Hand-over after my visit to a forest ecology group at a technical university.

They need a tree-climbing robot that takes small instruments up a trunk and holds them still while they measure in the canopy. They write their own control software and change instruments often, so boards and sockets must be easy to reach. They expect to take two a year.

What they asked for:

- Instruments up to 0.5 kg, held by four M4 screws on a 20 mm square, with 5 V and a data line.
- At most 6.5 kg without instruments, since one person carries it to the tree.
- Trunks from 150 mm across. First trials are on a beech log of 224 mm, with 3 to 4 mm of bark. Only half of the girth can be counted on to be free of branches.
- At least 1.5 m of climb an hour, and an hour's work on a charge, with no cable to the ground.
- It may never hang on a single hold, and each new hold must be proven before an old one is given up.
- If power goes, it must keep its place on the tree.
- No wound in the tree wider than 5 mm or deeper than 20 mm.
- A stop button on the robot, facing the operator, to IEC 60204-1. Pressing it must not drop the robot.
- A safety rope from above, with a karabiner of 10 mm bar.
- Dry weather, but plenty of bark dust. Between climbs it is set down upright on the forest floor, and nothing delicate may touch the ground.

On our side it is the usual: our own machine shop and electronics bench, and suppliers for sheet metal, castings, mouldings, printed parts, springs, gears and circuit boards.

**Design reasoning**

**What the tree has to carry**

I budget 5.0 kg for the robot, but the links as laid out add up to about 5.6 kg, so I calculate with that. With instruments it is 6.1 kg, or 60 N. Its centre of mass lies perhaps 150 mm off the bark, so the weight also tries to peel the robot away, with 60 × 0.15 = 9 N·m.

**Holding on without power**

A band or rollers round the trunk need the whole girth, and we have half. Spines hold only while something presses them in. A wood screw holds against pull and sideways load with the power off. I take a 3.5 mm self-piercing screw with a twin thread that enters 15.5 mm: a 3.5 mm point and 12 mm of full thread.

One screw would let its anchor turn about it, so each anchor has two, 80 mm apart. A support plate takes the push. From the screws to its lower edge, at the creases where it bears, is 41 mm. If one anchor took all the weight, each screw would see 9 / 0.041 / 2 = 110 N. The brakes that the arms still need may bring the robot to 7.0 kg with instruments, and this pull to 126 N. The proof pull is therefore 150 N a screw. About 8 mm of thread is in wood below the bark, good for an estimated 760 N.

The plate is hollowed to a radius of 73 mm between two creases in line with the screws. Trunks down to 150 mm therefore touch at the creases, and the screws bite equally deep.

**Three anchors, two arms**

An inchworm with two anchors hangs on one at every step. Four limbs always leave enough holds, but an arm weighs about 1.6 kg, and two more in place of the torso's anchor bring the robot to some 8.4 kg. Two arms and an anchor on the torso leave two holds at all times, within the mass.

Each arm has five driven joints: swing, lift, elbow, wrist and turn. The sixth, a roll at the anchor, is free, sprung to centre and measured. A servo there would add 82 g at 0.64 m, or 0.5 N·m at the shoulder, for a motion that a spring can do. Once both screws are in, the free joint lets the arm change its angle as the torso rises.

**Driving and weighing each screw**

Driving a screw takes about 0.8 N·m in beech. A small servo stalls at 0.76, so it can't sit in line, where the pull would also go through its bearings. It sits beside the screw and drives it by 18 and 54 teeth: 0.76 × 3 × 0.9 = 2.05 N·m. At 24 s of a 180 s step the load is 0.8 × √(24/180) = 0.29 N·m rms, against 0.41 continuous.

The 7075 spindle and its wheel are one piece, which slides 1.5 mm against a 30 N spring. Its tail draws on a ring load cell through a thrust bearing. The cell thus feels first contact, and later the 150 N that proves the hold. Pull runs from the cell into the gear case, then through the cover to the support plate, and never reaches the servo.

**What the arm joints must give**

The first four joints each have the same large servo, 10 N·m at stall and 2 N·m continuous.

- Pressing one point into the bark: 30 N × 0.152 m from wrist to anchor = 4.6 N·m, about 5 with the hand's weight. At the end of its slide the spring gives 37 N, and the joint then needs 6. Both points at once would ask 9.1, so the arm starts one screw first and then swings the anchor square about it.
- Lifting the torso: an estimated 2.7 N·m for 35 s.
- A free arm held out straight and level: 1.6 kg at 0.4 m, about 6 N·m. It is kept folded except for the moment of reaching.

Four starts of 4.6 s and one lift in a step give √((5² × 18.4 + 2.7² × 35) / 180) = 2.0 N·m rms. That is exactly the rating, and it is why a step of 100 mm takes 180 s. It leaves out reaching with the free arm and holding it.

The turn joint feels 30 N × 40 mm = 1.2 N·m from the push, and an estimated 1.9 at worst, so a medium servo of 3.8 N·m does. It has an output disc on one side only, so the hand's bending needs a bearing of its own: a crossed-roller ring rated for 16 N·m.

**Links for two robots a year**

No mould pays at this volume. Beams, housings and sensor caps are printed in PA12 powder, and seats that matter are milled or reamed afterwards. Forks, cradles and yokes are laser-cut and bent 5052. Sleeves, hubs and shafts are turned.

The beams are hollow diamonds, about 45 × 30 mm over their rounded ridges, with 2 mm walls. At 10 N·m the plain section sees about 10 MPa; the sharp corner at the flange sees more, which has to be worked out. The shape is for the flange screws: their centres lie 3.7 mm from the diamond's flank, and their sleeves' flanges need 3.5. A rectangular tube of the same width and height would enclose them, where no key could reach. Metal sleeves take the screws' preload, because nylon would creep and let them go slack.

The torso is a box of four 10 mm posts, 136 mm wide, with sheet and plate screwed on. The main board sits outside on the front, where the group can reach its sockets. Instruments hang on a plate below.

**Stopping without falling**

The joints have no brakes. While the torso is seated, the button cuts all servos at once and the screws hold. During a lift that would drop the torso. A hold-over keeps the rails up for 6 to 12 s, in which the controller lowers the torso under power; then the rails are cut regardless. The logic stays on.

The button's bracket and two legs of the back plate reach 46 mm below the base. The button's lowest point is at 38.5 mm and the antenna's at 30. An instrument may be 42 mm high before it touches the ground.

**Leads that follow the joints**

The large servos can draw 4.2 A and their plugs carry 3, so each lead forks into both sockets. The harness hangs free between clips. At the shoulder it is 410 mm long where the joint's range asks 385, and at the elbow 255 for 225.

**Putting it together, and looking after it**

Each anchor cover is reamed together with its housing, and the two stay a pair. The torso is built down from its deck, with its anchor on the back plate and the battery last. Each arm is put together from the shoulder outward, and then hung on its shoulder servo. The turn servo is screwed down only after its bearing has centred it. The battery leaves through a door with two screws. A worn wood screw is changed with the support plate off.

**Check against the brief**

The model still lacks the arms' brakes.

- Instruments of 0.5 kg on four M4, with 5 V and data: met, by four threads on a 20 mm square for 0.5 × 9.81 = 5 N, and a port each for power and data.
- Held still while they measure: not shown. The sway at the instruments has to be measured with all anchors seated.
- Mass under 6.5 kg: about 5.6 without the brakes that the arms still need. Open until it is weighed with them.
- Trunks from 150 mm: the plate fits. Room for two anchors side by side on so thin a trunk is to be tested.
- Half the girth: met on the 224 mm log, where the anchors stay within about 70° either side. Thin trunks are to be tested.
- 1.5 m an hour: 2.0 by calculation, but with no thermal margin in the arm servos, even if each point is pressed with only 30 N. The free arm's share takes them past their rating, so a longer step has to be worked out, within 240 s. To be tested.
- An hour on a charge: the 67 Wh pack allows 67 W on average, of which the computer takes 6, and the arms' brakes will take a share to stay open. To be tested.
- Two holds, each proven: the three anchors and their load cells allow it. The rule that none is freed before the other two are proven lies in the controller, and is to be tested.
- Place kept without power: met with the torso seated, though a free arm drops, at a stop too, and can strike whoever stands below. Missed while the torso hangs on the arms, 35 s for the lift and 9 s to start its own screws: if the pack is lost then, the torso falls up to a step onto the rope. The swing, lift, elbow and wrist joints of both arms must get spring-applied brakes before release, which close whenever the servos lose power and lock by teeth, since friction brakes for the 6 N·m of a level arm would be too heavy. The mass limit leaves 6.5 − 5.6 = 0.9 kg for all eight; their size has to be worked out, and so has the longer step that heavier arms may need, for which 1.5 m an hour allows 240 s.
- Wound: depth met, 15.5 mm of 20. A screw cuts at most 4.1 mm of the 5 in width, where it enters a 150 mm trunk at a slant, but swinging the anchor square by 4° on it can widen the hole. If trials show over 5, that swing must shrink.
- Stop button: the circuit is laid out for it; the lowering is to be tested. The standard asks for a yellow background behind the button, which a black anodised bracket would miss, so the whole bracket is painted yellow.
- Karabiner: the eye opens 16 mm and takes the bar. The deck's notch above it is 50 mm wide, and a broad karabiner may touch its sides, so this is to be tested. Whether the M6 eye and the 3 mm back plate take the jerk of a fall has still to be worked out.
- Dust: felt rings guard the spindles. The pinion shafts' bores in the cover, the arm servos and the circuit boards have no seals, so this is to be tested.
- Set down on the ground: met for button and antenna, and for instruments up to 42 mm high, if the ground is firm and flat. In soft soil the 3 mm thick rear legs sink, which brings antenna and instruments closer to the ground, so the legs must get broad feet. Missed for the arms: they have no brakes, and with the power off they can sag until an anchor touches the ground. The closed brakes must keep them folded here too. Whether the robot stands steady also depends on where the arms lie, and is to be tested. The six screw points stand 15.5 mm out of their plates and need guards for carrying, which aren't in the model yet.

design.py (build123d, millimetres) builds the pieces and their assembly, and ends with product, the parts list, where each made piece names the folder of its shop programs. Part 1 of 4:

FILE: design.py
"""Two-armed tree-climbing robot with three screw anchors, on its test trunk."""

import math
from collections import defaultdict

from build123d import *


# ---------------------------------------------------------------- fasteners
M2_CLEAR, M25_CLEAR, M3_CLEAR, M4_CLEAR, M6_CLEAR = 2.4, 2.9, 3.4, 4.5, 6.6
M25_CLOSE, M3_SINK_D, M4_SINK_D, M3_BORE_D = 2.7, 6.8, 9.1, 6.2
INSERT_D, INSERT_L, INSERT_HOLE_L = 4, 5, 6.5  # brass heat-set insert M3
STANDOFF_D = 4.2  # shank of a self-clinching standoff
PILOT_D, PILOT_H, PILOT_HOLE_D = 10, 1.8, 10.3  # spigot that centres one link piece on the next
LEAD_IN, EDGE, SOFT_PRESS = 0.5, 0.3, 0.1  # chamfers, large and small; interference where one side is plastic
LIMITER_D, LIMITER_BORE, LIMITER_FLANGE = 5, 3, (7, 1.2)  # sleeve that takes a screw's preload through a nylon wall, in a reamed hole
LIMITER_NIP, LIMITER_CLEAR, SPOT_FACE = 0.05, 5.3, (7.5, 0.5)  # how much shorter it is than the milled nylon that it holds down; its hole in a second wall
SCREW_WASHER = (7, 0.5)  # captive on a block screw
CLIP_T, CLIP_W = 1, 10
ARM_CLIP, WRIST_CLIP, ANCHOR_CLIP = (12.7, 14), (8, 11), (5, 10)  # bore and reach of the P-clips that grip a harness

# ---------------------------------------------------------------- bus servos: axis X, horn toward +X, tail toward +Z
LARGE_D, LARGE_W, LARGE_HEAD, LARGE_TAIL = 44, 33.5, 13.75, 44.75  # XM540 class
LARGE_DISC_D, LARGE_DISC_OUT, LARGE_PCD, LARGE_RECESS = 26, 2.5, 22, (8, 1.5)
LARGE_SIDE_GRID, LARGE_SIDE_MID, FOOT_GRID = (20, 32), 20, (32, 20)
LARGE_SOCKET_Y, LARGE_SOCKET_Z = 7, 28
LARGE_SEAM_PITCH, LARGE_SEAM = 26, 0.4  # between the middle of the case and its two covers
MEDIUM_D, MEDIUM_W, MEDIUM_HEAD, MEDIUM_TAIL = 34, 28.5, 11.25, 35.25  # XM430 class
MEDIUM_DISC_D, MEDIUM_DISC_OUT, MEDIUM_PCD, MEDIUM_PILOT_D = 20.5, 2, 16, 8
MEDIUM_SIDE_GRID, MEDIUM_SIDE_MID, MEDIUM_HEAD_PITCH, MEDIUM_SOCKET_Z = (12, 24), 16, 15, 12
SMALL_D, SMALL_W, SMALL_HEAD, SMALL_TAIL = 23, 20, 9.5, 24.5  # XC330 class
SMALL_DISC_D, SMALL_DISC_OUT, SMALL_PCD, SMALL_PILOT_D = 16, 3, 12, 6
SMALL_FACE_GRID, SMALL_FACE_MID, SMALL_SOCKET = (16, 30), 7.5, (-5, 14)
DISC_SUNK, SERVO_TAP_L = 3, 5.5
VOLTS, SERVO_AMPS = 11.1, (4.2, 2.1, 0.8)  # stall currents: large, medium, small
BUS_PLUG_W, SMALL_PLUG_W = 12, 9.5  # JST EH, 4 and 3 poles
PLUG_T, PLUG_IN, PLUG_OUT, PLUG_GRIP = 3.8, 5, 4, 0.06

# ---------------------------------------------------------------- arm
FORK_T, FORK_R, SHEET_T, SHEET_R = 3, 4, 2, 2  # forks; cradles
FORK_REACH, FORK_W, FORK_END_R, FORK_SHOULDER = 31, 32, 15, 24
FORK_INSIDE = LARGE_D + 2 * LARGE_DISC_OUT + 0.1  # the legs of forks and cradles spring by what their bends stray
FORK_GRID, FORK_EYE_D = (18, 18), 10
CRADLE_W, CRADLE_LIP, CRADLE_INSIDE = 46, 10, LARGE_W + 0.1
CRADLE_NOTCH, CRADLE_NOTCH_Z = (15, 8), 21
CRADLE_FOOT = LARGE_TAIL + SHEET_T
BEAM_L, BEAM_W, BEAM_H, BEAM_RIDGE_R = 146, 49, 32, (2.5, 5)  # sharp and blunt ridges
BEAM_WALL = 2
FLANGE_W, FLANGE_H, FLANGE_T = 48, 34, 6
BEAM_CLIP_AT, BOSS_D = 22, 8  # the clip's screw, along a flank from the side ridge
BLOCK_L, BLOCK_BASE_T, BLOCK_SHELF_T, BLOCK_CHEEK_T, BLOCK_RIB_T = 32, 5, 6, 3, 4
CROSS = 2 * FORK_REACH  # J1 to J2
LINK = CRADLE_FOOT + BEAM_L + BLOCK_L / 2  # J2 to J3 and J3 to J4, along the beam
LINK_OFFSET = FLANGE_H / 2 + FORK_REACH  # the same, across the beam
WRIST_SIZE, WRIST_R, WRIST_WALL_T, WRIST_FLANGE_T, WRIST_TOP, WRIST_SEAM = (47, 43), 2, 4, 6, 2, (1, 0.5)
WRIST_FIT, TURN_SLEEVE_L, WRIST_CLIP_AT = 0.5, 5.5, (25.5, -8, -58)  # neither servo touches the nylon
WRIST_GRIP = WRIST_SIZE[1] / 2 - SPOT_FACE[1] - LARGE_W / 2  # from the J4 servo to a spot face
TURN_SERVO_Z = -(LARGE_TAIL + WRIST_FIT + MEDIUM_D / 2)
TURN_FACE = TURN_SERVO_Z - MEDIUM_D / 2 - WRIST_FIT  # the wrist housing's milled underside, below J4
TURN_HORN_OUT = MEDIUM_DISC_OUT - WRIST_FIT  # how far the J5 horn stands out of it
TURN_BORE, TURN_D, TURN_W, TURN_LANDS, TURN_SHOULDERS = 20, 31, 5, (24.5, 27), (23, 27.5)  # slim crossed-roller ring
BEARING_PRESS, TURN_NIP = 0.01, 0.2  # carrier and hub stop this short, so that their screws clamp the rings
BEARING_PLATE_T, CARRIER_T, CARRIER_GRID, CARRIER_GRIP, SPACER_T = 3, 6, (38, 32), 4, 2
TURN_STACK = BEARING_PLATE_T + TURN_W + SPACER_T  # from the wrist housing to the yoke
YOKE_T, YOKE_R, YOKE_W, YOKE_NECK_W, YOKE_H = 4, 5, 26, 18, 62
YOKE_FRONT_R, YOKE_REAR_R = 13, 23
HAND = -TURN_FACE + TURN_STACK + YOKE_H  # J4 to J6
ROLL_LIMIT, STOP_R, SPRING_POST_Z, POST_D, STOP_SUNK = 60, 16, 49, 5, 12
ROLL_D, BEARING_D, BEARING_W, BEARING_LANDS, BEARING_FLANGE = 8, 16, 5, (10.6, 13.4), (18, 1.1)  # bearing F688
ROLL_SHAFT_D, BEARING_SEAT_D = ROLL_D - 0.05, BEARING_D - BEARING_PRESS  # the shaft as turned: with its hard coat on, all of it slides through the front bearing
ROLL_PLAY, SHIM, ROLL_HEAD, CLIP_GROOVE = 0.1, (10, 0.8), (10.5, 2), (6, 0.75)  # a pack of shims each side of the rear bearing; groove for DIN 6799 size 6
MAGNET, ENCODER = (4, 2), (16, 5)  # they measure J6
CENTRING_D, CENTRING_WIRE, CENTRING_COILS, CENTRING_L, CENTRING_FREE, CENTRING_OUT = 8, 0.9, 15, 28.5, 24.5, 5

# ---------------------------------------------------------------- anchor: Y toward the bark, 0 on the floor of the gear case
TRUNK_R, TRUNK_H = 112, 900
SCREW_X, GRIP_THREAD, WOOD_POINT = 40, 12, 3.5  # a screw enters with 12 of full thread behind its point
BITE = GRIP_THREAD + WOOD_POINT
MODULE, PINION_TEETH, WHEEL_TEETH, BACKLASH, GEAR_Y, GEAR_W = 0.6, 18, 54, 0.08, 13, 6
PINION_Y, PINION_W, PINION_AF, PINION_PLAY, PINION_SHOULDER_D = 11, 8.5, 5, 0.05, 7.5  # wide enough for the wheel to slide in it
PINION_JOURNAL, PINION_BOSS_D, HORN_PLAY = (5, 26.5), 9, 0.2  # bore and end of the journal in the cover; the horn's play in the floor
PINION_X = SCREW_X - MODULE * (PINION_TEETH + WHEEL_TEETH) / 2
CASE_R, CASE_RIM, CASE_FLOOR_T, CASE_DEPTH, COVER_T = 19.5, 2, 6, 21.5, 6
COVER_FRONT = CASE_DEPTH + COVER_T
COVER_GRID, DOWEL, DOWEL_POINTS, DOWEL_PRESS = (41, 31), (3, 10), [(-27, -16), (27, 16)], 0.03
COVER_BORE = 8.2
HOUSING_BACK, HOUSING_W, HOUSING_TOP, HOUSING_BAR = 34, 62, 33.5, (36, 8)
HUB_D, HUB_BOSS, HOUSING_WINDOW = 14, (10.5, 1), (42, 20)
MOUNT_POINTS = [(-26, -15), (26, -15), (-13, 29.5), (13, 29.5)]
LOCK_Y, LOCK_L, ANCHOR_CLIP_AT = -20, 8, (-21, -15)  # the roll shaft's set screw; the lead's clip
LUG, LUG_X, LUG_Y, LUG_EYE_D = (8, 4, 18), 36, -2, 4  # guides the leads of a load cell
YOKE_REAR = -(HOUSING_BACK + HUB_BOSS[1] + SHIM[1] + BEARING_FLANGE[1])  # inner faces of the yoke's legs
YOKE_FRONT = COVER_FRONT + HUB_BOSS[1] + BEARING_FLANGE[1]
JOURNAL_D, TAIL_D, JOURNAL_PLAY, SPINDLE_NECK_D, SENSE_TRAVEL, TAIL_TAP_L = 12, 6, 0.08, 9, 1.5, 9
FRONT_BUSH, REAR_BUSH = (JOURNAL_D, 15, 18), (TAIL_D, 9, 14)  # bore, seat, flange
BUSH_L, BUSH_FLANGE_T, BUSH_PRESS = 4, 1, 0.1
SPRING_WASHER, TAIL_WASHER = (12, 6.4, 1.6), (9, 3.2, 0.8)  # ISO 7089 M6 and ISO 7093 M3
SPRING_D, SPRING_WIRE, SPRING_COILS, SPRING_FREE = 12, 1.2, 3, 16.6  # 30 N as fitted, the push that starts a screw
SPRING_SEAT = BUSH_FLANGE_T + SPRING_WASHER[2]
SPRING_L = GEAR_Y - SPRING_SEAT
CELL_D, CELL_BORE, CELL_T, CELL_HUB, CELL_SUNK, CELL_PLAY = 18, 7, 5.5, (11, 0.5), 1, 0.5  # ring load cell
THRUST_D, THRUST_W, THRUST_RACE_T = 12, 4.5, 1.2  # thrust ball bearing F6-12M
CELL_SEAT = CELL_SUNK - CASE_FLOOR_T
SPINDLE_TAIL = CELL_SEAT - CELL_T - CELL_HUB[1] - THRUST_W
WIPER_D, WIPER_BORE, WIPER_T = 17, 11.7, 2
BARK = 46  # the trunk's crown, with the anchor seated
WOOD_D, WOOD_L, WOOD_PITCH, WOOD_STARTS, WOOD_AF, WOOD_HEAD_H = 3.5, 22, 1.6, 2, 6.35, 2.3  # No. 6 x 7/8, 1/4 inch hexagon head to ASME B18.6.3; 25 long fits too, for thick bark
WOOD_LEAD = WOOD_STARTS * WOOD_PITCH
BARK_AT_SCREW = round(BARK + TRUNK_R - math.sqrt(TRUNK_R**2 - SCREW_X**2), 1)
WOOD_SEAT = BARK_AT_SCREW + BITE - WOOD_L
NOSE_D, NOSE_L, NOSE_THREAD_L, NOSE_PITCH, NOSE_RELIEF = 10.6, 2.2, 7.5, 1, (10.4, 2)  # thread M12 x 1
NOSE_END = WOOD_SEAT - 0.6  # so that the cap clamps the lowest head that the standard allows
BAR_HOLE_D, BAR_HOLE_Y = 2.5, 32.5  # for a pin that holds the spindle while its cap is turned
CAP_AF, CAP_L, CAP_END_T, CAP_TAP_L, CAP_NOSE_D = 16, 12, 2, 8.5, 13.5
PLATE_W, PLATE_H, PLATE_Z, PLATE_T, PLATE_CORNER, PLATE_BACK = 86, 72, -10, 6.5, 8, 35
PLATE_POINTS, PLATE_GRIP = [(-23.5, -7), (23.5, -7), (-13, -14.5), (13, -14.5)], 7
PLATE_NOTCH_W, PLATE_RECESS, RIB_X, RIB_T = 20.5, (13, 1.5), 24, 3
SENSOR_CAP_L, ENCODER_CAP_L, CAP_WALL, CAP_FLOOR_T, SENSOR_EAR_Z, SENSOR_EAR_T, WIRE_SLOT_W = 16, 12.5, 1.75, 2, 14.5, 3, 5
SMALL_BOARD, SMALL_BOARD_Y, SMALL_BOARD_HOLE_X, SMALL_BOARD_LIFT = (50, 42), -2, 8, 2
SMALL_BOARD_HOLE_Y, BOARD_T, BOARD_R, BOARD_HOLE_D = -10, 1.6, 3, 3.2
ANCHOR_PORTS = {"bus": (17.5, -12), "screw": (21, 2), "cell": (17, 16), "encoder": (0, -17.5)}  # all but the last on both sides
BUS_MOUTH = (7.5, 2.5)  # the bus sockets open sideways, to pass under the yoke

# ---------------------------------------------------------------- torso: 0 midway between the J1 axes
SHOULDER_X, SHOULDER_Z = 50, 400
POST, POST_L, POST_X, FRONT_POST_Y, REAR_POST_Y = 10, 160, 61, -60, 0
ROW_PITCH, ROW_COUNT, POST_END_TAP = 18, 8, 8
ROW = [(k - (ROW_COUNT - 1) / 2) * ROW_PITCH for k in range(ROW_COUNT)]
BACK_ROW, SIDE_ROW = [ROW[k] for k in (0, 2, 5, 7)], [k * 3 * ROW_PITCH for k in (-1, 0, 1)]
SKIN_T, BACK_T, DECK_T, DECK_REAR, DECK_BEVEL = 2, 3, 4, 24, 1
TORSO_W = 2 * (POST_X + POST / 2 + SKIN_T)
FRONT_Y, BACK_Y = FRONT_POST_Y - POST / 2 - SKIN_T, REAR_POST_Y + POST / 2 + BACK_T  # outer faces
BOX_Z = -CRADLE_FOOT - DECK_T - POST_L / 2  # middle of the posts; the heights below count from here
ANCHOR_Z, ROPE_EYE_Z, BACK_PORT = -14, 64, (34, 60)
MAIN_BOARD, MAIN_BOARD_Z, MAIN_STANDOFF_L = (104, 130), -10, 10
MAIN_HOLES = [(x, y) for x in (-47, 47) for y in (-60, 0, 60)] + [(0, -49.5), (8, 47.5)]
MAIN_PORTS = {
    "battery": (44, 32), "left shoulder": (-32, 58), "right shoulder": (-10.5, 58), "torso anchor": (5.5, 58), "inertial": (34, 60), "sensors": (-26, 38),
    "left forearm": (-32, -58), "left anchor": (-11, -58), "right anchor": (11, -58), "right forearm": (32, -58),
    "computer": (-22, 12), "payload power": (-37, 16), "payload bus": (-37, -16.25), "stop": (-44, 42),
}
SENSOR_PORT_PITCH, FUSE_AT, FUSE_PEG_D = 6, (38, 11), 2.4
FRONT_SLOT, FRONT_SLOT_Z = (56, 12), 66
COMPUTER, COMPUTER_GRID, COMPUTER_AT, COMPUTER_STANDOFF_L = (56, 85), (49, 58), (24, 4), 8
BATTERY, TRAY_WALL, TRAY_FOOT, TRAY_GRID = (44, 38, 140), 2, 7, (28, 112)
PAD_T, PAD_SQUEEZE, PAD_HOLE_D = 5, 1.5, 25
HATCH = [size + 2 * (PAD_T - PAD_SQUEEZE) for size in BATTERY[:2]]  # foam all round takes up the pack's tolerance and swelling
BATTERY_X, BATTERY_Y = -POST_X - POST / 2 + TRAY_FOOT + HATCH[0] / 2, (FRONT_POST_Y + REAR_POST_Y) / 2
DOOR, DOOR_SCREW_AT, DUCT, DUCT_REAR, DUCT_WALL = (53, 69), (14, -29.5), (14, 14), 11, 2
DUCT_AXIS = -DECK_T - DUCT[1] + 3  # where the leads lie in it
GRIP_PAD_Z, PULL_TAB = (116, 70, 24), (12, 0.8, 12)
PAYLOAD_SIZE, PAYLOAD_AT, PAYLOAD_GRID, PAYLOAD_PITCH = (56, 44), (22, -14), (42, 30), 20
STOP_D, STOP_HOLE_D, STOP_L, STOP_Y, STOP_DROP = 16, 16.25, 28, -96, 24
BRACKET_W, BRACKET_T, BRACKET_R, BRACKET_REAR, BRACKET_TOE, BRACKET_GRID, BRACKET_Y = 32, 4, 5, -66, -112, (22, 11), -77
GUARD_H, GUARD_W = 46, 14  # the bracket's toe and two legs of the back plate reach so far below the base, and keep button and antenna off the ground
SERVICE_WINDOW, SERVICE_AT, ANTENNA_AT, ANTENNA_STUD, BASE_PORT = (54, 19), (24, -48.5), (59, -44), (6, 8), (58, -22)
BASE_PORT_D, BACK_PORT_D, GROMMET_WALL, GROMMET_LIP = 12, 10, 2, 1
BRIDGE, BRIDGE_Y, BRIDGE_LEG, BRIDGE_ROOF, BRIDGE_GRID, BRIDGE_TAB_X = (56, 36, 26), -8, 8, 3, (48, 18), 14
INERTIAL, INERTIAL_Y, INERTIAL_PITCH, INERTIAL_LUG_T = (30, 18, 7), -54, 38, 2
TRUNK_Y = BACK_Y + HOUSING_BACK + BARK + TRUNK_R

# ---------------------------------------------------------------- footholds: (degrees round the trunk, height, gap to the seat)
LEFT, RIGHT, TOUCH = -1, 1, BITE + 1
NAME = {LEFT: "left", RIGHT: "right"}
HOLD = {LEFT: (-33, 537, 0), RIGHT: (29, 554, 23)}
ASKEW = {LEFT: {}, RIGHT: {"wrist": -4, "turn": -20}}
STEP, RIGHT_SEAT = 100, (35, 550, 0)
SEATS = {side: [first, (side * 33, first[1] + STEP, 0)] for side, first in ((LEFT, HOLD[LEFT]), (RIGHT, RIGHT_SEAT))}  # where each arm screws in, one after the other

X, Y, Z = Vector(1, 0, 0), Vector(0, 1, 0), Vector(0, 0, 1)
ON_FLOOR = (Align.CENTER, Align.CENTER, Align.MIN)
HANGING = (Align.CENTER, Align.CENTER, Align.MAX)


# ================================================================ hole patterns, shared by holes, threads and screws
def grid(size, mid=(0, 0)):
    return [(mid[0] + i * size[0] / 2, mid[1] + j * size[1] / 2) for i in (-1, 1) for j in (-1, 1)]


def ring(d, count):
    return [(d / 2 * math.cos(k * math.tau / count), d / 2 * math.sin(k * math.tau / count)) for k in range(count)]


def facing(way, points, across=None):
    """Places on a face, with Z pointing out of it."""
    return [Location(Plane(origin=point, x_dir=across, z_dir=way)) for point in points]


def proud(places, by):
    return [place * Pos(0, 0, by) for place in places]


def across_y(y):
    """A sketch plane at y with the piece's X and Z; a negative extrusion runs toward +Y."""
    return Plane.XZ.offset(-y)


def disc_holes(x, pcd, count):
    return facing(X * math.copysign(1, x), [(x, y, z) for y, z in ring(pcd, count)])


def side_holes(y, size, mid):
    return facing(Y * math.copysign(1, y), [(x, y, z) for x, z in grid(size, (0, mid))])


LARGE_HORN = [disc_holes(s * (LARGE_D / 2 + LARGE_DISC_OUT), LARGE_PCD, 8) for s in (1, -1)]
LARGE_SIDES = [side_holes(s * LARGE_W / 2, LARGE_SIDE_GRID, LARGE_SIDE_MID) for s in (1, -1)]
LARGE_FOOT = facing(Z, [(x, y, LARGE_TAIL) for x, y in grid(FOOT_GRID)])
LARGE_SOCKETS = facing(-X, [(-LARGE_D / 2, s * LARGE_SOCKET_Y, LARGE_SOCKET_Z) for s in (1, -1)], Y)
MEDIUM_HORN = disc_holes(MEDIUM_D / 2 + MEDIUM_DISC_OUT, MEDIUM_PCD, 8)
MEDIUM_SIDES = [side_holes(s * MEDIUM_W / 2, MEDIUM_SIDE_GRID, MEDIUM_SIDE_MID) for s in (1, -1)]
MEDIUM_CROWN = facing(-Z, [(s * MEDIUM_HEAD_PITCH / 2, 0, -MEDIUM_HEAD) for s in (1, -1)])
MEDIUM_SOCKETS = {s: facing(Y * s, [(0, s * MEDIUM_W / 2, MEDIUM_SOCKET_Z)], X)[0] for s in (1, -1)}
SMALL_HORN = disc_holes(SMALL_D / 2 + SMALL_DISC_OUT, SMALL_PCD, 4)
SMALL_FACE = facing(X, [(SMALL_D / 2, y, z) for y, z in grid(SMALL_FACE_GRID, (0, SMALL_FACE_MID))])
SMALL_SOCKETS = {s: facing(Y * s, [(SMALL_SOCKET[0], s * SMALL_W / 2, SMALL_SOCKET[1])], X)[0] for s in (1, -1)}
FORK_WEB = facing(Z, [(x, y, FORK_T - FORK_REACH) for x, y in grid(FORK_GRID)])
FLANK = {s: Vector(s * BEAM_W, -BEAM_H).normalized() for s in NAME}
BEAM_INSERTS = {s: facing(Vector(s * BEAM_H, BEAM_W), [Vector(s * BEAM_W / 2, 0, BEAM_L / 2) - FLANK[s] * BEAM_CLIP_AT], FLANK[s])[0] for s in NAME}
CARRIER_INSERTS = facing(-Z, [(x, y, TURN_FACE) for x, y in grid(CARRIER_GRID)])
WRIST_INSERTS = {s: facing(X * s, [(s * WRIST_CLIP_AT[0], *WRIST_CLIP_AT[1:])], -Y)[0] for s in NAME}
BLOCK_INSERTS = facing(Y, [(x, FLANGE_H / 2, z) for x, z in grid(FORK_GRID, (0, BLOCK_L / 2))])
COVER_INSERTS = facing(Y, [(x, CASE_DEPTH, z) for x, z in grid(COVER_GRID)])
PLATE_INSERTS = facing(Y, [(x, COVER_FRONT, z) for x, z in PLATE_POINTS])
SENSOR_INSERTS = facing(-Y, [(x, -CASE_FLOOR_T, z) for x, z in grid((2 * SCREW_X, 2 * SENSOR_EAR_Z))])
MOUNT_INSERTS = facing(-Y, [(x, -HOUSING_BACK, z) for x, z in MOUNT_POINTS])
STOP_INSERT = facing(-Y, [(0, STOP_SUNK - HOUSING_BACK, STOP_R)])
LOCK_INSERT = facing(-Z, [(0, LOCK_Y, -ROLL_D / 2 - LOCK_L)])
RAIL_INSERTS = {s: facing(X * s, [(s * HOUSING_W / 2, *ANCHOR_CLIP_AT)], -Y)[0] for s in NAME}
DOWEL_HOLES = facing(Y, [(x, CASE_DEPTH, z) for x, z in DOWEL_POINTS])
ENCODER_HOLES = facing(-Y, [(s * SENSOR_EAR_Z, YOKE_REAR - YOKE_T, 0) for s in (-1, 1)])
BOARD_INSERTS = facing(Z, [(s * SMALL_BOARD_HOLE_X, SMALL_BOARD_Y + SMALL_BOARD_HOLE_Y, HOUSING_TOP + SMALL_BOARD_LIFT) for s in (-1, 1)])
BRIDGE_INSERTS = facing(-Z, [(x, y, 0) for x, y in grid(BRIDGE_GRID)])
TRAY_INSERTS = facing(-X, [(-HATCH[0] / 2 - TRAY_FOOT, y, z) for y, z in grid(TRAY_GRID, (0, POST_L / 2 - 10))])
POST_ENDS = [(x, y) for x in (-POST_X, POST_X) for y in (FRONT_POST_Y, REAR_POST_Y)]
PAYLOAD_SCREWS, PAYLOAD_HOLES = grid(PAYLOAD_GRID, PAYLOAD_AT), grid((PAYLOAD_PITCH, PAYLOAD_PITCH), PAYLOAD_AT)
DOOR_SCREWS = [(s * DOOR_SCREW_AT[0], s * DOOR_SCREW_AT[1]) for s in (-1, 1)]
BRACKET_SCREWS = grid(BRACKET_GRID, (0, BRACKET_Y))
GUARD_X = (TORSO_W - GUARD_W) / 2 - SKIN_T
COMPUTER_HOLES = grid(COMPUTER_GRID, COMPUTER_AT)

# Where a servo lies in the piece that carries it
FLIP = {s: Rot(0, 0, 90 + 90 * s) for s in NAME}  # horns face inboard, sockets outboard
WRIST_SERVO = Rot(180, 0, 0)
TURN_SERVO = Location(Plane(origin=(0, 0, TURN_SERVO_Z), x_dir=-Z, z_dir=Y))
SCREW_SERVO = {s: Pos(s * PINION_X, -CASE_FLOOR_T - SMALL_D / 2, 0) * Rot(0, 0, 90) for s in (-1, 1)}
TO_Y = Rot(-90, 0, 0)  # turns a piece's Z to +Y
WRIST_HOLES = [[WRIST_SERVO * hole for hole in holes] for holes in LARGE_SIDES]
TURN_HOLES = [[TURN_SERVO * hole for hole in holes] for holes in (*MEDIUM_SIDES, MEDIUM_CROWN)]


TORSO = Pos(0, 0, SHOULDER_Z)
BOX = TORSO * Pos(0, 0, BOX_Z)
TORSO_HOLD = (0, SHOULDER_Z + BOX_Z + ANCHOR_Z, 0)
AXES = ("swing", "lift", "elbow", "wrist", "turn", "roll")
LINKS = ("shoulder", "upper arm", "forearm", "wrist", "yoke", "anchor")


def seat(hold):
    """The place of an anchor that faces the trunk squarely."""
    around, height, gap = hold
    return Pos(0, TRUNK_Y, height) * Rot(0, 0, around) * Pos(0, -TRUNK_R - BARK - gap, 0)


def arm_frames(side, angles):
    """Shoulder, upper arm, forearm, wrist, yoke and anchor, each on its own axis."""
    swing, lift, elbow, wrist, turn, roll = angles
    frames = [TORSO * Pos(side * SHOULDER_X, 0, 0) * Rot(0, swing, 0)]
    for move in (Pos(0, 0, CROSS) * Rot(lift, 0, 0), Pos(0, LINK_OFFSET, LINK) * Rot(elbow, 0, 0), Pos(0, LINK_OFFSET, LINK) * Rot(wrist, 0, 0),
                 Pos(0, 0, -HAND) * Rot(0, 0, turn), Rot(0, roll, 0)):
        frames.append(frames[-1] * move)
    return frames


def reach(side, goal):
    """The six joint angles that bring an arm's anchor to a place."""
    swing = math.degrees(math.atan2(goal.position.X - side * SHOULDER_X, goal.position.Z - SHOULDER_Z))
    local = arm_frames(side, (swing, 0, 0, 0, 0, 0))[1].inverse() * goal
    normal = local.y_axis.direction
    tilt = math.atan2(normal.Z, normal.Y)
    y, z = local.position.Y - HAND * math.sin(tilt), local.position.Z + HAND * math.cos(tilt)
    half_fold = math.acos(math.hypot(y, z) / (2 * math.hypot(LINK, LINK_OFFSET)))
    lift = math.atan2(-y, z) + half_fold + math.atan2(LINK_OFFSET, LINK)
    driven = [swing, *map(math.degrees, (lift, -2 * half_fold, tilt - lift + 2 * half_fold, math.asin(-normal.X)))]
    up = (arm_frames(side, (*driven, 0))[4].inverse() * goal).z_axis.direction
    return [*driven, math.degrees(math.atan2(up.X, up.Z))]


def arm_angles(side, hold):
    """The same for a foothold; off the bark, its spring centres J6."""
    *driven, roll = reach(side, seat(hold))
    return [*driven, roll if hold[2] <= TOUCH else 0]


POSE = {side: [angle + ASKEW[side].get(axis, 0) for axis, angle in zip(AXES, arm_angles(side, HOLD[side]))] for side in NAME}
FRAMES = {side: arm_frames(side, POSE[side]) for side in NAME}


# ================================================================ sketches
def channel(low, high, web, tip, t, r):
    """Section of a bent U: legs with inner faces at low and high, from the web's outer face to their tips."""
    way = math.copysign(1, tip - web)
    with BuildSketch() as section:
        for grow, mode in ((t, Mode.ADD), (0, Mode.SUBTRACT)):
            floor = web + way * (t - grow)
            with BuildSketch(mode=mode) as outline:
                with Locations(((low + high) / 2, (floor + tip) / 2)):
                    Rectangle(high - low + 2 * grow, abs(tip - floor))
                fillet([v for v in outline.vertices() if abs(v.Y - floor) < 0.01], r + grow)
    return section.sketch


def round_ended_leg(width, root, shoulder, radius):
    """A leg of constant width from root to shoulder, which narrows or widens from there to a round end on the origin."""
    way = math.copysign(1, root)
    angle = math.atan2(abs(shoulder), width / 2) - math.acos(radius / math.hypot(width / 2, shoulder))
    x, y = radius * math.cos(angle), way * radius * math.sin(angle)
    with BuildSketch() as leg:
        with BuildLine():
            Polyline((x, y), (width / 2, shoulder), (width / 2, root), (-width / 2, root), (-width / 2, shoulder), (-x, y))
            ThreePointArc((-x, y), (0, -way * radius), (x, y))
        make_face()
    return leg.sketch


def fork_leg(root=FORK_REACH, eye=FORK_EYE_D):
    with BuildSketch() as leg:
        add(round_ended_leg(FORK_W, -root, -FORK_SHOULDER, FORK_END_R))
        Circle(eye / 2, mode=Mode.SUBTRACT)
    return leg.sketch


def cradle_leg(root=CRADLE_FOOT):
    with BuildSketch() as leg:
        with Locations((0, (root - CRADLE_LIP) / 2)):
            Rectangle(CRADLE_W, root + CRADLE_LIP)
        fillet(leg.vertices().group_by(Axis.Y)[0], 2)
        with Locations((-CRADLE_W / 2, CRADLE_NOTCH_Z)):
            RectangleRounded(2 * CRADLE_NOTCH[0], CRADLE_NOTCH[1], 2, mode=Mode.SUBTRACT)
        with Locations(*grid(LARGE_SIDE_GRID, (0, LARGE_SIDE_MID))):
            Circle(M25_CLEAR / 2, mode=Mode.SUBTRACT)
    return leg.sketch


def yoke_front_leg(root=YOKE_H):
    """Waisted, so that the support plate's pedestal passes it at full roll."""
    with BuildSketch() as leg:
        half = [(YOKE_NECK_W / 2, 0), (YOKE_NECK_W / 2, 0.4 * YOKE_H), (YOKE_W / 2, SPRING_POST_Z), (YOKE_W / 2, root)]
        Polygon(*half, *[(-x, y) for x, y in reversed(half)], align=None)
        Circle(YOKE_FRONT_R)
    return leg.sketch


def yoke_rear_leg(root=YOKE_H):
    with BuildSketch() as leg:
        add(round_ended_leg(YOKE_W, root, SPRING_POST_Z - 10, YOKE_REAR_R))
        with BuildLine(mode=Mode.PRIVATE) as path:
            CenterArc((0, 0), STOP_R, 90 - ROLL_LIMIT, 2 * ROLL_LIMIT)
        SlotArc(path.edge(), POST_D + 0.4, mode=Mode.SUBTRACT)
    return leg.sketch


def diamond(wall):
    shrink = 1 - wall * math.hypot(2 / BEAM_W, 2 / BEAM_H)
    with BuildSketch() as section:
        Polygon(*[(shrink * x / 2, shrink * y / 2) for x, y in ((BEAM_W, 0), (0, BEAM_H), (-BEAM_W, 0), (0, -BEAM_H))], align=None)
        fillet(section.vertices().sort_by(Axis.X)[::3], BEAM_RIDGE_R[0])
        fillet([v for v in section.vertices() if abs(v.X) < 0.01], BEAM_RIDGE_R[1] - wall)
    return section.sketch


def involute_gear(teeth):
    """Spur gear of 20 degrees pressure angle, with a tooth on +X."""
    pitch = MODULE * teeth / 2
    base, root, tip = pitch * math.cos(math.radians(20)), pitch - 1.25 * MODULE, pitch + MODULE
    involute = lambda r: math.tan(a := math.acos(min(base / r, 1))) - a
    half = lambda r: (math.pi * MODULE / 2 - BACKLASH) / (2 * pitch) + involute(pitch) - involute(r)
    at = lambda r, angle: (r * math.cos(angle), r * math.sin(angle))
    radii = [root + (tip - root) * k / 6 for k in range(7)]
    with BuildSketch() as outline:
        with BuildLine():
            for k in range(teeth):
                mid, step = k * math.tau / teeth, math.tau / teeth
                Spline(*[at(r, mid - half(r)) for r in radii])
                ThreePointArc(at(tip, mid - half(tip)), at(tip, mid), at(tip, mid + half(tip)))
                Spline(*[at(r, mid + half(r)) for r in reversed(radii)])
                ThreePointArc(at(root, mid + half(root)), at(root, mid + step / 2), at(root, mid + step - half(root)))
        make_face()
    return outline.sketch


def turned(points):
    """Half section of a round piece, from (diameter, z) corners."""
    with BuildSketch(Plane.XZ) as section:
        Polygon(*[(d / 2, z) for d, z in points], align=None)
    return section.sketch


def bored(bore, outside):
    """A round piece with a hole through it; outside: its (diameter, z) corners, upward."""
    with BuildPart() as piece:
        revolve(turned([(bore, outside[0][1]), *outside, (bore, outside[-1][1])]), Axis.Z)
    return piece.part


def plug_section(width, grip=0):
    with BuildSketch() as section:
        Rectangle(width + grip, PLUG_T + grip)
        with Locations((0, PLUG_T / 2)):
            Rectangle(2, 1.4)
    return section.sketch


# ================================================================ arm pieces
def make_hinge_fork():
    with BuildPart() as fork:
        extrude(Plane.XZ * channel(-FORK_INSIDE / 2, FORK_INSIDE / 2, -FORK_REACH, FORK_END_R + 1, FORK_T, FORK_R), FORK_W / 2, both=True)
        extrude(Plane.YZ * fork_leg(), FORK_INSIDE, both=True, mode=Mode.INTERSECT)
        with Locations(*LARGE_HORN[0]):
            Hole(M25_CLOSE / 2)
        with Locations(*FORK_WEB):
            Hole(M3_CLEAR / 2, FORK_T)
        with Locations((0, 0, -FORK_REACH)):
            Hole(PILOT_HOLE_D / 2, FORK_T)
    return fork.part


PILOT_BORE = 3  # a hook draws a pilot out by it


def horn_pilot_profile():
    seat, nose, tip = FORK_EYE_D + SOFT_PRESS, LARGE_RECESS[0] - 0.05, 0.2 - FORK_T - LARGE_RECESS[1]
    return [(nose - 2 * EDGE, tip), (nose, tip + EDGE), (nose, -FORK_T), (seat - 2 * EDGE, -FORK_T), (seat, EDGE - FORK_T), (seat, 0)]


def make_horn_pilot():
    """Pressed into a fork's eye, it centres the fork in the recess of the servo's disc."""
    return bored(PILOT_BORE, horn_pilot_profile())


def spigot_profile():
    seat = PILOT_HOLE_D + SOFT_PRESS
    return [(PILOT_D - 2 * LEAD_IN, -PILOT_H), (PILOT_D, LEAD_IN - PILOT_H), (PILOT_D, 0), (seat, EDGE), (seat, FORK_T)]


def make_spigot():
    """Pressed into the deck or a fork's web, it centres the cradle or fork that lies on it."""
    return bored(PILOT_BORE, spigot_profile())


FOOT_SLEEVE_L, BLOCK_SLEEVE_L = FLANGE_T - LIMITER_NIP, FLANGE_T + BLOCK_BASE_T - LIMITER_NIP


def plain_profile(length):
    seat = LIMITER_D + SOFT_PRESS
    return [(seat - 2 * EDGE, -length), (seat, EDGE - length), (seat, 0)]


def limiter_profile(length):
    flange_d, flange_t = LIMITER_FLANGE
    return [*plain_profile(length), (flange_d, 0), (flange_d, flange_t)]


def make_foot_sleeve():
    """The screw clamps it on the cradle, metal on metal; its flange holds the beam down."""
    return bored(LIMITER_BORE, limiter_profile(FOOT_SLEEVE_L))


def make_block_sleeve():
    """Tapped M3, and knurled into the beam's flange. The screw's washer lands on its end, so that the preload stays in metal and the nylon keeps only its nip."""
    return bored(3, limiter_profile(BLOCK_SLEEVE_L))


def make_wrist_sleeve():
    """It spans the cheek and the gap behind it, and seats on the J4 servo."""
    return bored(LIMITER_BORE, limiter_profile(WRIST_GRIP))


def make_turn_sleeve():
    """It has no flange: its screw draws it along its hole until it meets the J5 servo, wherever the bearing has put that. It takes the torque in shear."""
    return bored(LIMITER_BORE, plain_profile(TURN_SLEEVE_L))


def make_servo_cradle():
    with BuildPart() as cradle:
        extrude(Plane.YZ * channel(-CRADLE_INSIDE / 2, CRADLE_INSIDE / 2, CRADLE_FOOT, -CRADLE_LIP, SHEET_T, SHEET_R), CRADLE_W / 2, both=True)
        extrude(Plane.XZ * cradle_leg(), CRADLE_INSIDE, both=True, mode=Mode.INTERSECT)
        with Locations(*LARGE_FOOT):
            Hole(M25_CLEAR / 2, SHEET_T)
        with Locations((0, 0, CRADLE_FOOT)):
            Hole(PILOT_HOLE_D / 2, SHEET_T)
    return cradle.part


def make_beam():
    """Upper arm and forearm: a hollow diamond, which leaves the corners of its flanges free for the screws."""
    with BuildPart() as beam:
        extrude(diamond(0), BEAM_L)
        with BuildSketch(Plane.XY, Plane.XY.offset(BEAM_L - FLANGE_T)):
            RectangleRounded(FLANGE_W, FLANGE_H, 1.5)
        extrude(amount=FLANGE_T)
        with Locations((0, 0, BEAM_L / 2)):
            Cylinder(PILOT_D / 2, BEAM_L + 2 * PILOT_H)
        chamfer(beam.edges().group_by(Axis.Z)[0] + beam.edges().group_by(Axis.Z)[-1], LEAD_IN)
        extrude(Plane.XY.offset(FLANGE_T) * diamond(BEAM_WALL), BEAM_L - 2 * FLANGE_T, mode=Mode.SUBTRACT)
        Hole(3)  # lets the powder out
        with Locations(*proud(BEAM_INSERTS.values(), -BEAM_WALL / 2)):
            Cylinder(BOSS_D / 2, INSERT_HOLE_L + 0.5, align=HANGING)
        with Locations(*BEAM_INSERTS.values()):  # one for a left arm, one for a right
            Hole(INSERT_D / 2, INSERT_HOLE_L)
        with Locations(*[(x, y, z) for x, y in grid(FOOT_GRID) for z in (0, BEAM_L)]):
            Hole(LIMITER_D / 2, FLANGE_T)
    return beam.part


def make_angle_block():
    """Stands on a beam's flange and carries the next fork square to the beam."""
    top, base = FLANGE_H / 2, BLOCK_BASE_T + SPOT_FACE[1]
    with BuildPart() as block:
        with BuildSketch(Plane.YZ):
            Polygon((-top, 0), (top, 0), (top, BLOCK_L), (top - BLOCK_SHELF_T, BLOCK_L), (-top, base), align=None)
        extrude(amount=FLANGE_W / 2, both=True)
        pocket = FLANGE_W / 2 - BLOCK_CHEEK_T - BLOCK_RIB_T / 2
        with BuildSketch(Plane.XY.offset(base)):
            with Locations(*[(s * (BLOCK_RIB_T + pocket) / 2, -BLOCK_SHELF_T) for s in (-1, 1)]):
                RectangleRounded(pocket, FLANGE_H, 2)
        extrude(amount=BLOCK_L, mode=Mode.SUBTRACT)
        with BuildSketch(across_y(top)):
            with Locations((0, BLOCK_L / 2)):
                Circle(PILOT_D / 2)
        extrude(amount=-PILOT_H)
        chamfer(block.edges().group_by(Axis.Y)[-1], LEAD_IN)
        with Locations(*facing(-Z, [(0, 0, 0)])):
            CounterSinkHole(PILOT_HOLE_D / 2, PILOT_HOLE_D / 2 + LEAD_IN, PILOT_H + 0.4, 90)
        with Locations(*[(x, y, BLOCK_L) for x, y in grid(FOOT_GRID)]):
            CounterBoreHole(LIMITER_CLEAR / 2, SPOT_FACE[0] / 2, BLOCK_L - BLOCK_BASE_T)
        with Locations(*BLOCK_INSERTS):
            Hole(INSERT_D / 2, BLOCK_SHELF_T + 1)
    return block.part


def make_wrist_housing():
    """The J4 servo stands between its cheeks, foot down; the J5 servo hangs between its walls, right below."""
    width, depth = WRIST_SIZE
    between, inside, floor = LARGE_W + 2 * WRIST_FIT, MEDIUM_W + 2 * WRIST_FIT, -LARGE_TAIL - WRIST_FIT
    with BuildPart() as housing:
        with BuildSketch(Plane.XY.offset(TURN_FACE)):
            RectangleRounded(width, depth, WRIST_R)
        extrude(amount=WRIST_TOP - TURN_FACE)
        chamfer(housing.faces().sort_by(Axis.Z)[-1].edges(), 1)
        with Locations((0, 0, TURN_FACE + WRIST_FLANGE_T)):
            Box(width, between, -TURN_FACE, align=ON_FLOOR, mode=Mode.SUBTRACT)
        with BuildSketch(Plane.XY.offset(TURN_FACE)):
            with Locations((0, (MEDIUM_TAIL - depth / 2) / 2)):
                RectangleRounded(inside + 2 * WRIST_WALL_T, MEDIUM_TAIL + depth / 2, 1.5)
        extrude(amount=floor - TURN_FACE)
        with BuildSketch(Plane.XY.offset(TURN_FACE)):
            with Locations((0, -between / 2)):
                Rectangle(inside, 2 * MEDIUM_TAIL, align=(Align.CENTER, Align.MIN))
                Rectangle(BOSS_D + 4, between / 2 - MEDIUM_HEAD - WRIST_FIT, align=(Align.CENTER, Align.MIN), mode=Mode.SUBTRACT)  # rib for the sleeves at the J5 servo's head
        extrude(amount=floor - TURN_FACE, mode=Mode.SUBTRACT)
        chamfer([e for e in housing.edges().group_by(Axis.Z)[0] if abs(abs(e.center().X) - inside / 2) < 0.01], LEAD_IN)
        with BuildSketch(Plane.YZ):
            with Locations((MEDIUM_SOCKET_Z, TURN_SERVO_Z)):
                RectangleRounded(7, 14, 2)
        extrude(amount=width, both=True, mode=Mode.SUBTRACT)
        with BuildSketch(Plane.XZ):
            with Locations((0, -LARGE_SIDE_MID)):
                RectangleRounded(28, 20, 4)  # air for the J4 servo
        extrude(amount=-depth, mode=Mode.SUBTRACT)
        with Locations((0, -depth / 2, floor)):  # seam between the two servos' bays
            Box(width, 2 * WRIST_SEAM[1], WRIST_SEAM[0], mode=Mode.SUBTRACT)
        with Locations(*proud(WRIST_HOLES[0] + WRIST_HOLES[1], WRIST_GRIP + SPOT_FACE[1])):
            CounterBoreHole(LIMITER_D / 2, SPOT_FACE[0] / 2, SPOT_FACE[1], WRIST_GRIP + SPOT_FACE[1])
        with Locations(*TURN_HOLES[0], *TURN_HOLES[1]):
            Hole(LIMITER_D / 2, TURN_SLEEVE_L)
        with Locations(*proud(TURN_HOLES[2], depth / 2 - MEDIUM_HEAD)):
            CounterBoreHole(LIMITER_D / 2, SPOT_FACE[0] / 2, depth / 2 - MEDIUM_HEAD - WRIST_FIT - WRIST_WALL_T, depth / 2)
        with Locations(*CARRIER_INSERTS):
            Hole(INSERT_D / 2, WRIST_FLANGE_T)
        with Locations(*WRIST_INSERTS.values()):  # one for a left arm's clip, one for a right
            Cylinder(BOSS_D / 2, WRIST_CLIP_AT[0] - inside / 2 - WRIST_WALL_T, align=HANGING)
            Hole(INSERT_D / 2, INSERT_HOLE_L)
    return housing.part


def make_bearing_plate():
    """The seat of the J5 bearing's outer ring."""
    with BuildPart() as plate:
        with BuildSketch():
            RectangleRounded(*WRIST_SIZE, WRIST_R)
        extrude(amount=BEARING_PLATE_T)
        Hole(TURN_SHOULDERS[1] / 2)
        with Locations(*grid(CARRIER_GRID)):
            Hole(M3_CLEAR / 2)
    return plate.part


def make_bearing_carrier():
    """Its lip clamps the outer ring on the bearing plate. The crossed rollers bear the hand's tilting moment and pull, and the J5 servo only turns it."""
    with BuildPart() as carrier:
        with BuildSketch():
            RectangleRounded(*WRIST_SIZE, WRIST_R)
        extrude(amount=CARRIER_T)
        Hole(TURN_SHOULDERS[1] / 2)
        with Locations(*facing(-Z, [(0, 0, 0)])):
            CounterSinkHole((TURN_D - BEARING_PRESS) / 2, TURN_D / 2 + LEAD_IN, TURN_W - TURN_NIP, 90)
        with Locations(*[(x, y, CARRIER_T) for x, y in grid(CARRIER_GRID)]):
            CounterBoreHole(M3_CLEAR / 2, M3_BORE_D / 2, CARRIER_T - CARRIER_GRIP)
    return carrier.part


TURN_HUB_L, TURN_HUB_SOCKET = TURN_STACK - TURN_HORN_OUT - TURN_NIP, (MEDIUM_PILOT_D + 0.05, 2.5)


def turn_hub_profile():
    """From its pilot down to the horn."""
    seat, flange_t, top = TURN_BORE + BEARING_PRESS, BEARING_PLATE_T - TURN_HORN_OUT, TURN_HUB_L + PILOT_H
    return [(MEDIUM_PILOT_D - 2 * LEAD_IN, top), (MEDIUM_PILOT_D, top - LEAD_IN), (MEDIUM_PILOT_D, TURN_HUB_L), (seat - 2 * EDGE, TURN_HUB_L), (seat, TURN_HUB_L - EDGE),
            (seat, flange_t), (TURN_SHOULDERS[0], flange_t), (TURN_SHOULDERS[0], 0)]


def make_turn_hub():
    """Lies between the J5 horn and the yoke, and carries the bearing's inner ring."""
    with BuildPart() as hub:
        revolve(turned([(0, TURN_HUB_L + PILOT_H), *turn_hub_profile(), (0, 0)]), Axis.Z)
        Hole(TURN_HUB_SOCKET[0] / 2, TURN_HUB_SOCKET[1])
        with Locations(*ring(MEDIUM_PCD, 8)):
            Hole(M2_CLEAR / 2)
    return hub.part


SPACER_BORE, SPACER_PROFILE = TURN_BORE + 0.25, [(TURN_SHOULDERS[0], 0), (TURN_SHOULDERS[0], SPACER_T)]


def make_spacer_ring():
    """Through it the yoke clamps the inner ring on the hub's flange."""
    return bored(SPACER_BORE, SPACER_PROFILE)


def make_yoke():
    with BuildPart() as yoke:
        extrude(Plane.YZ * channel(YOKE_REAR, YOKE_FRONT, YOKE_H, -YOKE_REAR_R - 1, YOKE_T, YOKE_R), YOKE_REAR_R + 1, both=True)
        with BuildPart(mode=Mode.INTERSECT):
            extrude(Plane.XZ * yoke_rear_leg(), -2 * YOKE_REAR, dir=-Y)
            extrude(Plane.XZ * yoke_front_leg(), 2 * YOKE_FRONT, dir=Y)
        with Locations(Plane.XZ):
            Hole(BEARING_SEAT_D / 2)
        with Locations(*facing(-Y, [(0, YOKE_REAR - YOKE_T, SPRING_POST_Z)]), *ENCODER_HOLES):
            Hole(3 / 2, YOKE_T)
        with Locations(*[(x, y, YOKE_H) for x, y in ring(MEDIUM_PCD, 8)]):
            Hole(M2_CLEAR / 2, YOKE_T)
        with Locations((0, 0, YOKE_H)):
            Hole(MEDIUM_PILOT_D / 2 + 0.15, YOKE_T)
    return yoke.part


ROLL_FRONT = YOKE_FRONT - BEARING_FLANGE[1] + BEARING_W  # outer face of the front bearing
ROLL_GRIP = YOKE_FRONT - YOKE_REAR + 2 * (BEARING_W - BEARING_FLANGE[1]) + SHIM[1] + ROLL_PLAY
ROLL_L = ROLL_GRIP + CLIP_GROOVE[1] + 3


def make_roll_shaft():
    d = ROLL_SHAFT_D
    with BuildPart() as shaft:
        revolve(turned([(0, ROLL_HEAD[1]), (ROLL_HEAD[0] - 0.6, ROLL_HEAD[1]), (ROLL_HEAD[0], ROLL_HEAD[1] - 0.3), (ROLL_HEAD[0], 0), (d, 0),
                        (d, -ROLL_GRIP), (CLIP_GROOVE[0], -ROLL_GRIP), (CLIP_GROOVE[0], -ROLL_GRIP - CLIP_GROOVE[1]), (d, -ROLL_GRIP - CLIP_GROOVE[1]),
                        (d, LEAD_IN - ROLL_L), (d - 2 * LEAD_IN, -ROLL_L), (0, -ROLL_L)]), Axis.Z)
        with Locations((0, 0, -ROLL_L)):
            Hole(MAGNET[0] / 2 + 0.025, MAGNET[1])
    return shaft.part

def make_centring_spring():
    # drawn between its posts; its hooks reach round them and stretch it 8 further, to 13 N at centre and 24 N at the stops
    return tube(CENTRING_D, CENTRING_D - 2 * CENTRING_WIRE, CENTRING_L)


# ================================================================ anchor pieces
LUG_EYE_Z, PINION_BOSS_END = CASE_R + LUG[2] - LUG[0] / 2, PINION_Y + PINION_W + 0.3


def make_anchor_housing():
    """A gear case open to the front, with a bay for each screw servo behind it. The screws pull on its floor, and so press its rim on the cover."""
    back = -HOUSING_BACK
    with BuildPart() as housing:
        with BuildSketch(across_y(-CASE_FLOOR_T)):
            SlotCenterToCenter(2 * SCREW_X, 2 * CASE_R)
        extrude(amount=-CASE_FLOOR_T - CASE_DEPTH)
        with BuildSketch(across_y(0)):
            SlotCenterToCenter(2 * SCREW_X, 2 * (CASE_R - CASE_RIM))
            with Locations(*grid((COVER_GRID[0], COVER_GRID[1] + BOSS_D))):
                SlotCenterToCenter(BOSS_D, BOSS_D, rotation=90, mode=Mode.SUBTRACT)
            with Locations(*[(x, z + math.copysign(BOSS_D / 2, z)) for x, z in DOWEL_POINTS]):
                SlotCenterToCenter(BOSS_D, DOWEL[0] + 3.5, rotation=90, mode=Mode.SUBTRACT)
            Circle(HUB_D / 2, mode=Mode.SUBTRACT)
        extrude(amount=-CASE_DEPTH, mode=Mode.SUBTRACT)
        with BuildSketch(across_y(-CASE_FLOOR_T)):
            with Locations((0, (SMALL_TAIL + 3) / 2)):
                RectangleRounded(HOUSING_W + 2, SMALL_TAIL + 3, 3)
        extrude(amount=-CASE_FLOOR_T)
        floor = CASE_R - SMALL_HEAD - 1
        with BuildSketch(across_y(back)):
            with Locations((0, floor / 2 - CASE_R)):
                RectangleRounded(HOUSING_W, floor, 3)
            with Locations((0, (HOUSING_TOP - CASE_R) / 2)):
                Rectangle(HUB_D, HOUSING_TOP + CASE_R)
            with Locations((0, HOUSING_TOP - HOUSING_BAR[1] / 2)):
                RectangleRounded(*HOUSING_BAR, 2)
        extrude(amount=back + CASE_FLOOR_T)
        with BuildSketch(Plane.XY.offset(-HUB_D / 2)):  # saves weight, and gives the servos air
            with Locations((0, (back - CASE_FLOOR_T) / 2)):
                RectangleRounded(*HOUSING_WINDOW, 3)
        extrude(amount=-CASE_R, mode=Mode.SUBTRACT)
        with Locations(*BOARD_INSERTS):
            Cylinder(BOSS_D / 2 - 0.5, SMALL_BOARD_LIFT, align=HANGING)
        with BuildSketch(Plane.YZ):  # rib under the board's sockets
            top, front = HOUSING_TOP + SMALL_BOARD_LIFT, SMALL_BOARD_Y + ANCHOR_PORTS["cell"][1]
            Polygon((-CASE_FLOOR_T, CASE_R - 1), (front, CASE_R - 1), (front, top), (front - 4, top), (-CASE_FLOOR_T, SMALL_TAIL), align=None)
        extrude(amount=RIB_T / 2, both=True)
        with BuildSketch(across_y(LUG_Y)) as lugs:
            with Locations(*[(s * LUG_X, CASE_R + LUG[2] / 2) for s in (-1, 1)]):
                Rectangle(LUG[0], LUG[2])
            fillet(lugs.vertices().group_by(Axis.Y)[-1], 2)
            with Locations(*[(s * LUG_X, LUG_EYE_Z) for s in (-1, 1)]):
                Circle(LUG_EYE_D / 2, mode=Mode.SUBTRACT)
        extrude(amount=LUG[1] / 2, both=True)
        with Locations(*facing(-Y, [(0, back, 0)])):
            Cylinder(HUB_BOSS[0] / 2, HUB_BOSS[1], align=ON_FLOOR)
        chamfer(housing.edges().group_by(Axis.Y)[0], EDGE)
        with Locations(*LOCK_INSERT):
            Cylinder(BOSS_D / 2, LOCK_L, align=HANGING)
            Hole(M3_CLEAR / 2, LOCK_L + 1)
        with Locations(Plane.XZ):
            Hole(ROLL_D / 2)
        with Locations(*facing(Y, [(s * SCREW_X, 0, 0) for s in (-1, 1)])):
            CounterSinkHole(REAR_BUSH[1] / 2, REAR_BUSH[1] / 2 + LEAD_IN, CASE_FLOOR_T, 90)
        with Locations(*facing(-Y, [(s * SCREW_X, -CASE_FLOOR_T, 0) for s in (-1, 1)])):  # seats of the load cells
            Hole((CELL_D + CELL_PLAY) / 2, CELL_SUNK)
        with Locations(*facing(Y, [(s * PINION_X, 0, 0) for s in (-1, 1)])):
            Hole((SMALL_DISC_D + HORN_PLAY) / 2, CASE_FLOOR_T)  # centres the servo by its horn
        with Locations(*DOWEL_HOLES):
            Hole((DOWEL[0] - DOWEL_PRESS) / 2, DOWEL[1])
        with Locations(*proud([servo * hole for servo in SCREW_SERVO.values() for hole in SMALL_FACE], CASE_FLOOR_T)):
            CounterBoreHole(M2_CLEAR / 2, 2.2, 2.2, CASE_FLOOR_T)
        with Locations(*proud(STOP_INSERT, STOP_SUNK)):  # the stop post's shank bears in this, not its thread
            Hole(POST_D / 2, STOP_SUNK)
        with Locations(*COVER_INSERTS, *MOUNT_INSERTS, *STOP_INSERT, *BOARD_INSERTS, *SENSOR_INSERTS, *LOCK_INSERT, *RAIL_INSERTS.values()):
            Hole(INSERT_D / 2, INSERT_HOLE_L)
    return housing.part


def make_anchor_cover():
    """Two dowels, in holes that are reamed through it and its own housing together, put its seats in line with the housing's; the roll shaft passes it freely."""
    pinion_seats = facing(-Y, [(s * PINION_X, PINION_BOSS_END, 0) for s in (-1, 1)])
    with BuildPart() as cover:
        with BuildSketch(across_y(CASE_DEPTH)):
            SlotCenterToCenter(2 * SCREW_X, 2 * CASE_R)
        extrude(amount=-COVER_T)
        chamfer(cover.faces().sort_by(Axis.Y)[-1].edges(), 0.8)
        with Locations(*facing(Y, [(0, COVER_FRONT, 0)])):
            Cylinder(HUB_BOSS[0] / 2, HUB_BOSS[1], align=ON_FLOOR)
        chamfer(cover.edges().group_by(Axis.Y)[-1], EDGE)
        with Locations(*pinion_seats):  # they bear the pinion shafts and keep the pinions on
            Cylinder(PINION_BOSS_D / 2, CASE_DEPTH - PINION_BOSS_END, align=HANGING)
            CounterSinkHole(PINION_JOURNAL[0] / 2, PINION_JOURNAL[0] / 2 + LEAD_IN, COVER_FRONT - PINION_BOSS_END, 90)
        with Locations(*facing(Y, [(s * SCREW_X, COVER_FRONT, 0) for s in (-1, 1)])):  # the wipers lie flush, under the yoke's swing
            Hole(WIPER_D / 2 + 0.15, WIPER_T)
        with Locations(Plane.XZ):
            Hole(COVER_BORE / 2)
        with Locations(*facing(-Y, [(s * SCREW_X, CASE_DEPTH, 0) for s in (-1, 1)])):
            CounterSinkHole(FRONT_BUSH[1] / 2, FRONT_BUSH[1] / 2 + LEAD_IN, COVER_T, 90)
        with Locations(*DOWEL_HOLES):
            Hole(DOWEL[0] / 2, COVER_T)
        with Locations(*proud(COVER_INSERTS, COVER_T)):
            CounterBoreHole(M3_CLEAR / 2, M3_BORE_D / 2, COVER_T / 2, COVER_T)
        with Locations(*PLATE_INSERTS):
            Hole(INSERT_D / 2, COVER_T)
    return cover.part


def make_support_plate():
    """It bears on the bark along two creases in line with the screws, so that they bite as deep on any trunk from 150 across; it reaches down, where the weight presses."""
    edge, foot, floor = PLATE_W / 2, -CASE_R, PLATE_BACK + PLATE_T
    both = lambda half: half + [(-x, y) for x, y in reversed(half)]
    with BuildPart() as plate:
        with BuildSketch(Plane.XY.offset(PLATE_Z)):
            with BuildLine():
                Polyline(*both([(SCREW_X, BARK_AT_SCREW), (edge, BARK_AT_SCREW), (edge, PLATE_BACK)]))
                ThreePointArc((-SCREW_X, BARK_AT_SCREW), (0, floor), (SCREW_X, BARK_AT_SCREW))  # a little deeper than the thinnest trunk
            make_face()
        extrude(amount=PLATE_H / 2, both=True)
        with BuildSketch(across_y(PLATE_BACK)) as outline:
            with Locations((0, PLATE_Z)):
                Rectangle(PLATE_W, PLATE_H)
            chamfer(outline.vertices(), PLATE_CORNER)
        extrude(amount=PLATE_BACK - BARK_AT_SCREW, mode=Mode.INTERSECT)
        with BuildSketch(across_y(COVER_FRONT)):  # the pedestal backs the cover out to the screws, below the yoke's swing
            Polygon(*both([(edge, foot), (edge, 9), (26, 3), (14, -4)]), align=None)
            Circle(YOKE_FRONT_R + 1.5, mode=Mode.SUBTRACT)
        extrude(amount=COVER_FRONT - PLATE_BACK)
        with BuildSketch(across_y(COVER_FRONT)):  # room for the screw caps, which are tightened before the plate goes on
            with GridLocations(2 * SCREW_X + PLATE_NOTCH_W, 0, 2, 1):
                SlotCenterToCenter(PLATE_NOTCH_W, PLATE_NOTCH_W)
        extrude(amount=COVER_FRONT - BARK_AT_SCREW, mode=Mode.SUBTRACT)
        with BuildSketch(*[Plane.YZ.offset(s * RIB_X) for s in (-1, 1)]):
            Polygon((COVER_FRONT, foot), (PLATE_BACK, PLATE_Z - PLATE_H / 2 + 1), (PLATE_BACK, foot), align=None)
        extrude(amount=RIB_T / 2, both=True)
        with Locations(*facing(-Y, [(0, PLATE_BACK, 0)])):  # room for the roll shaft's head
            Hole(PLATE_RECESS[0] / 2, PLATE_RECESS[1])
        with Locations(*proud(PLATE_INSERTS, PLATE_GRIP + PLATE_H / 4)):
            CounterBoreHole(M3_CLEAR / 2, M3_BORE_D / 2, PLATE_H / 4)
    return plate.part


ENCODER_Y = YOKE_REAR - YOKE_T - ENCODER_CAP_L + CAP_FLOOR_T + ENCODER[1] / 2


def eared_cap(length, bore, seat_d, seat_l):
    """A cup with two ears; the sensor lies in the seat at its mouth, and its wires leave by a slot."""
    with BuildPart() as cap:
        Cylinder(seat_d / 2 + CAP_WALL, seat_l + CAP_FLOOR_T, align=ON_FLOOR)
        Cylinder(bore / 2 + CAP_WALL, length, align=ON_FLOOR)
        fillet(cap.edges().group_by(Axis.Z)[-1], 2)
        with BuildSketch():
            SlotCenterToCenter(2 * SENSOR_EAR_Z, 8, rotation=90)
        extrude(amount=SENSOR_EAR_T)
        Hole(bore / 2, length - CAP_FLOOR_T)
        with Locations(*facing(-Z, [(0, 0, 0)])):
            CounterSinkHole(seat_d / 2, seat_d / 2 + EDGE, seat_l, 90)
        with Locations((0, -SENSOR_EAR_Z), (0, SENSOR_EAR_Z)):
            Hole(M3_CLEAR / 2)
        with Locations((seat_d / 2, 0, 0)):
            Box(8, WIRE_SLOT_W, seat_l, align=ON_FLOOR, mode=Mode.SUBTRACT)
    return cap.part
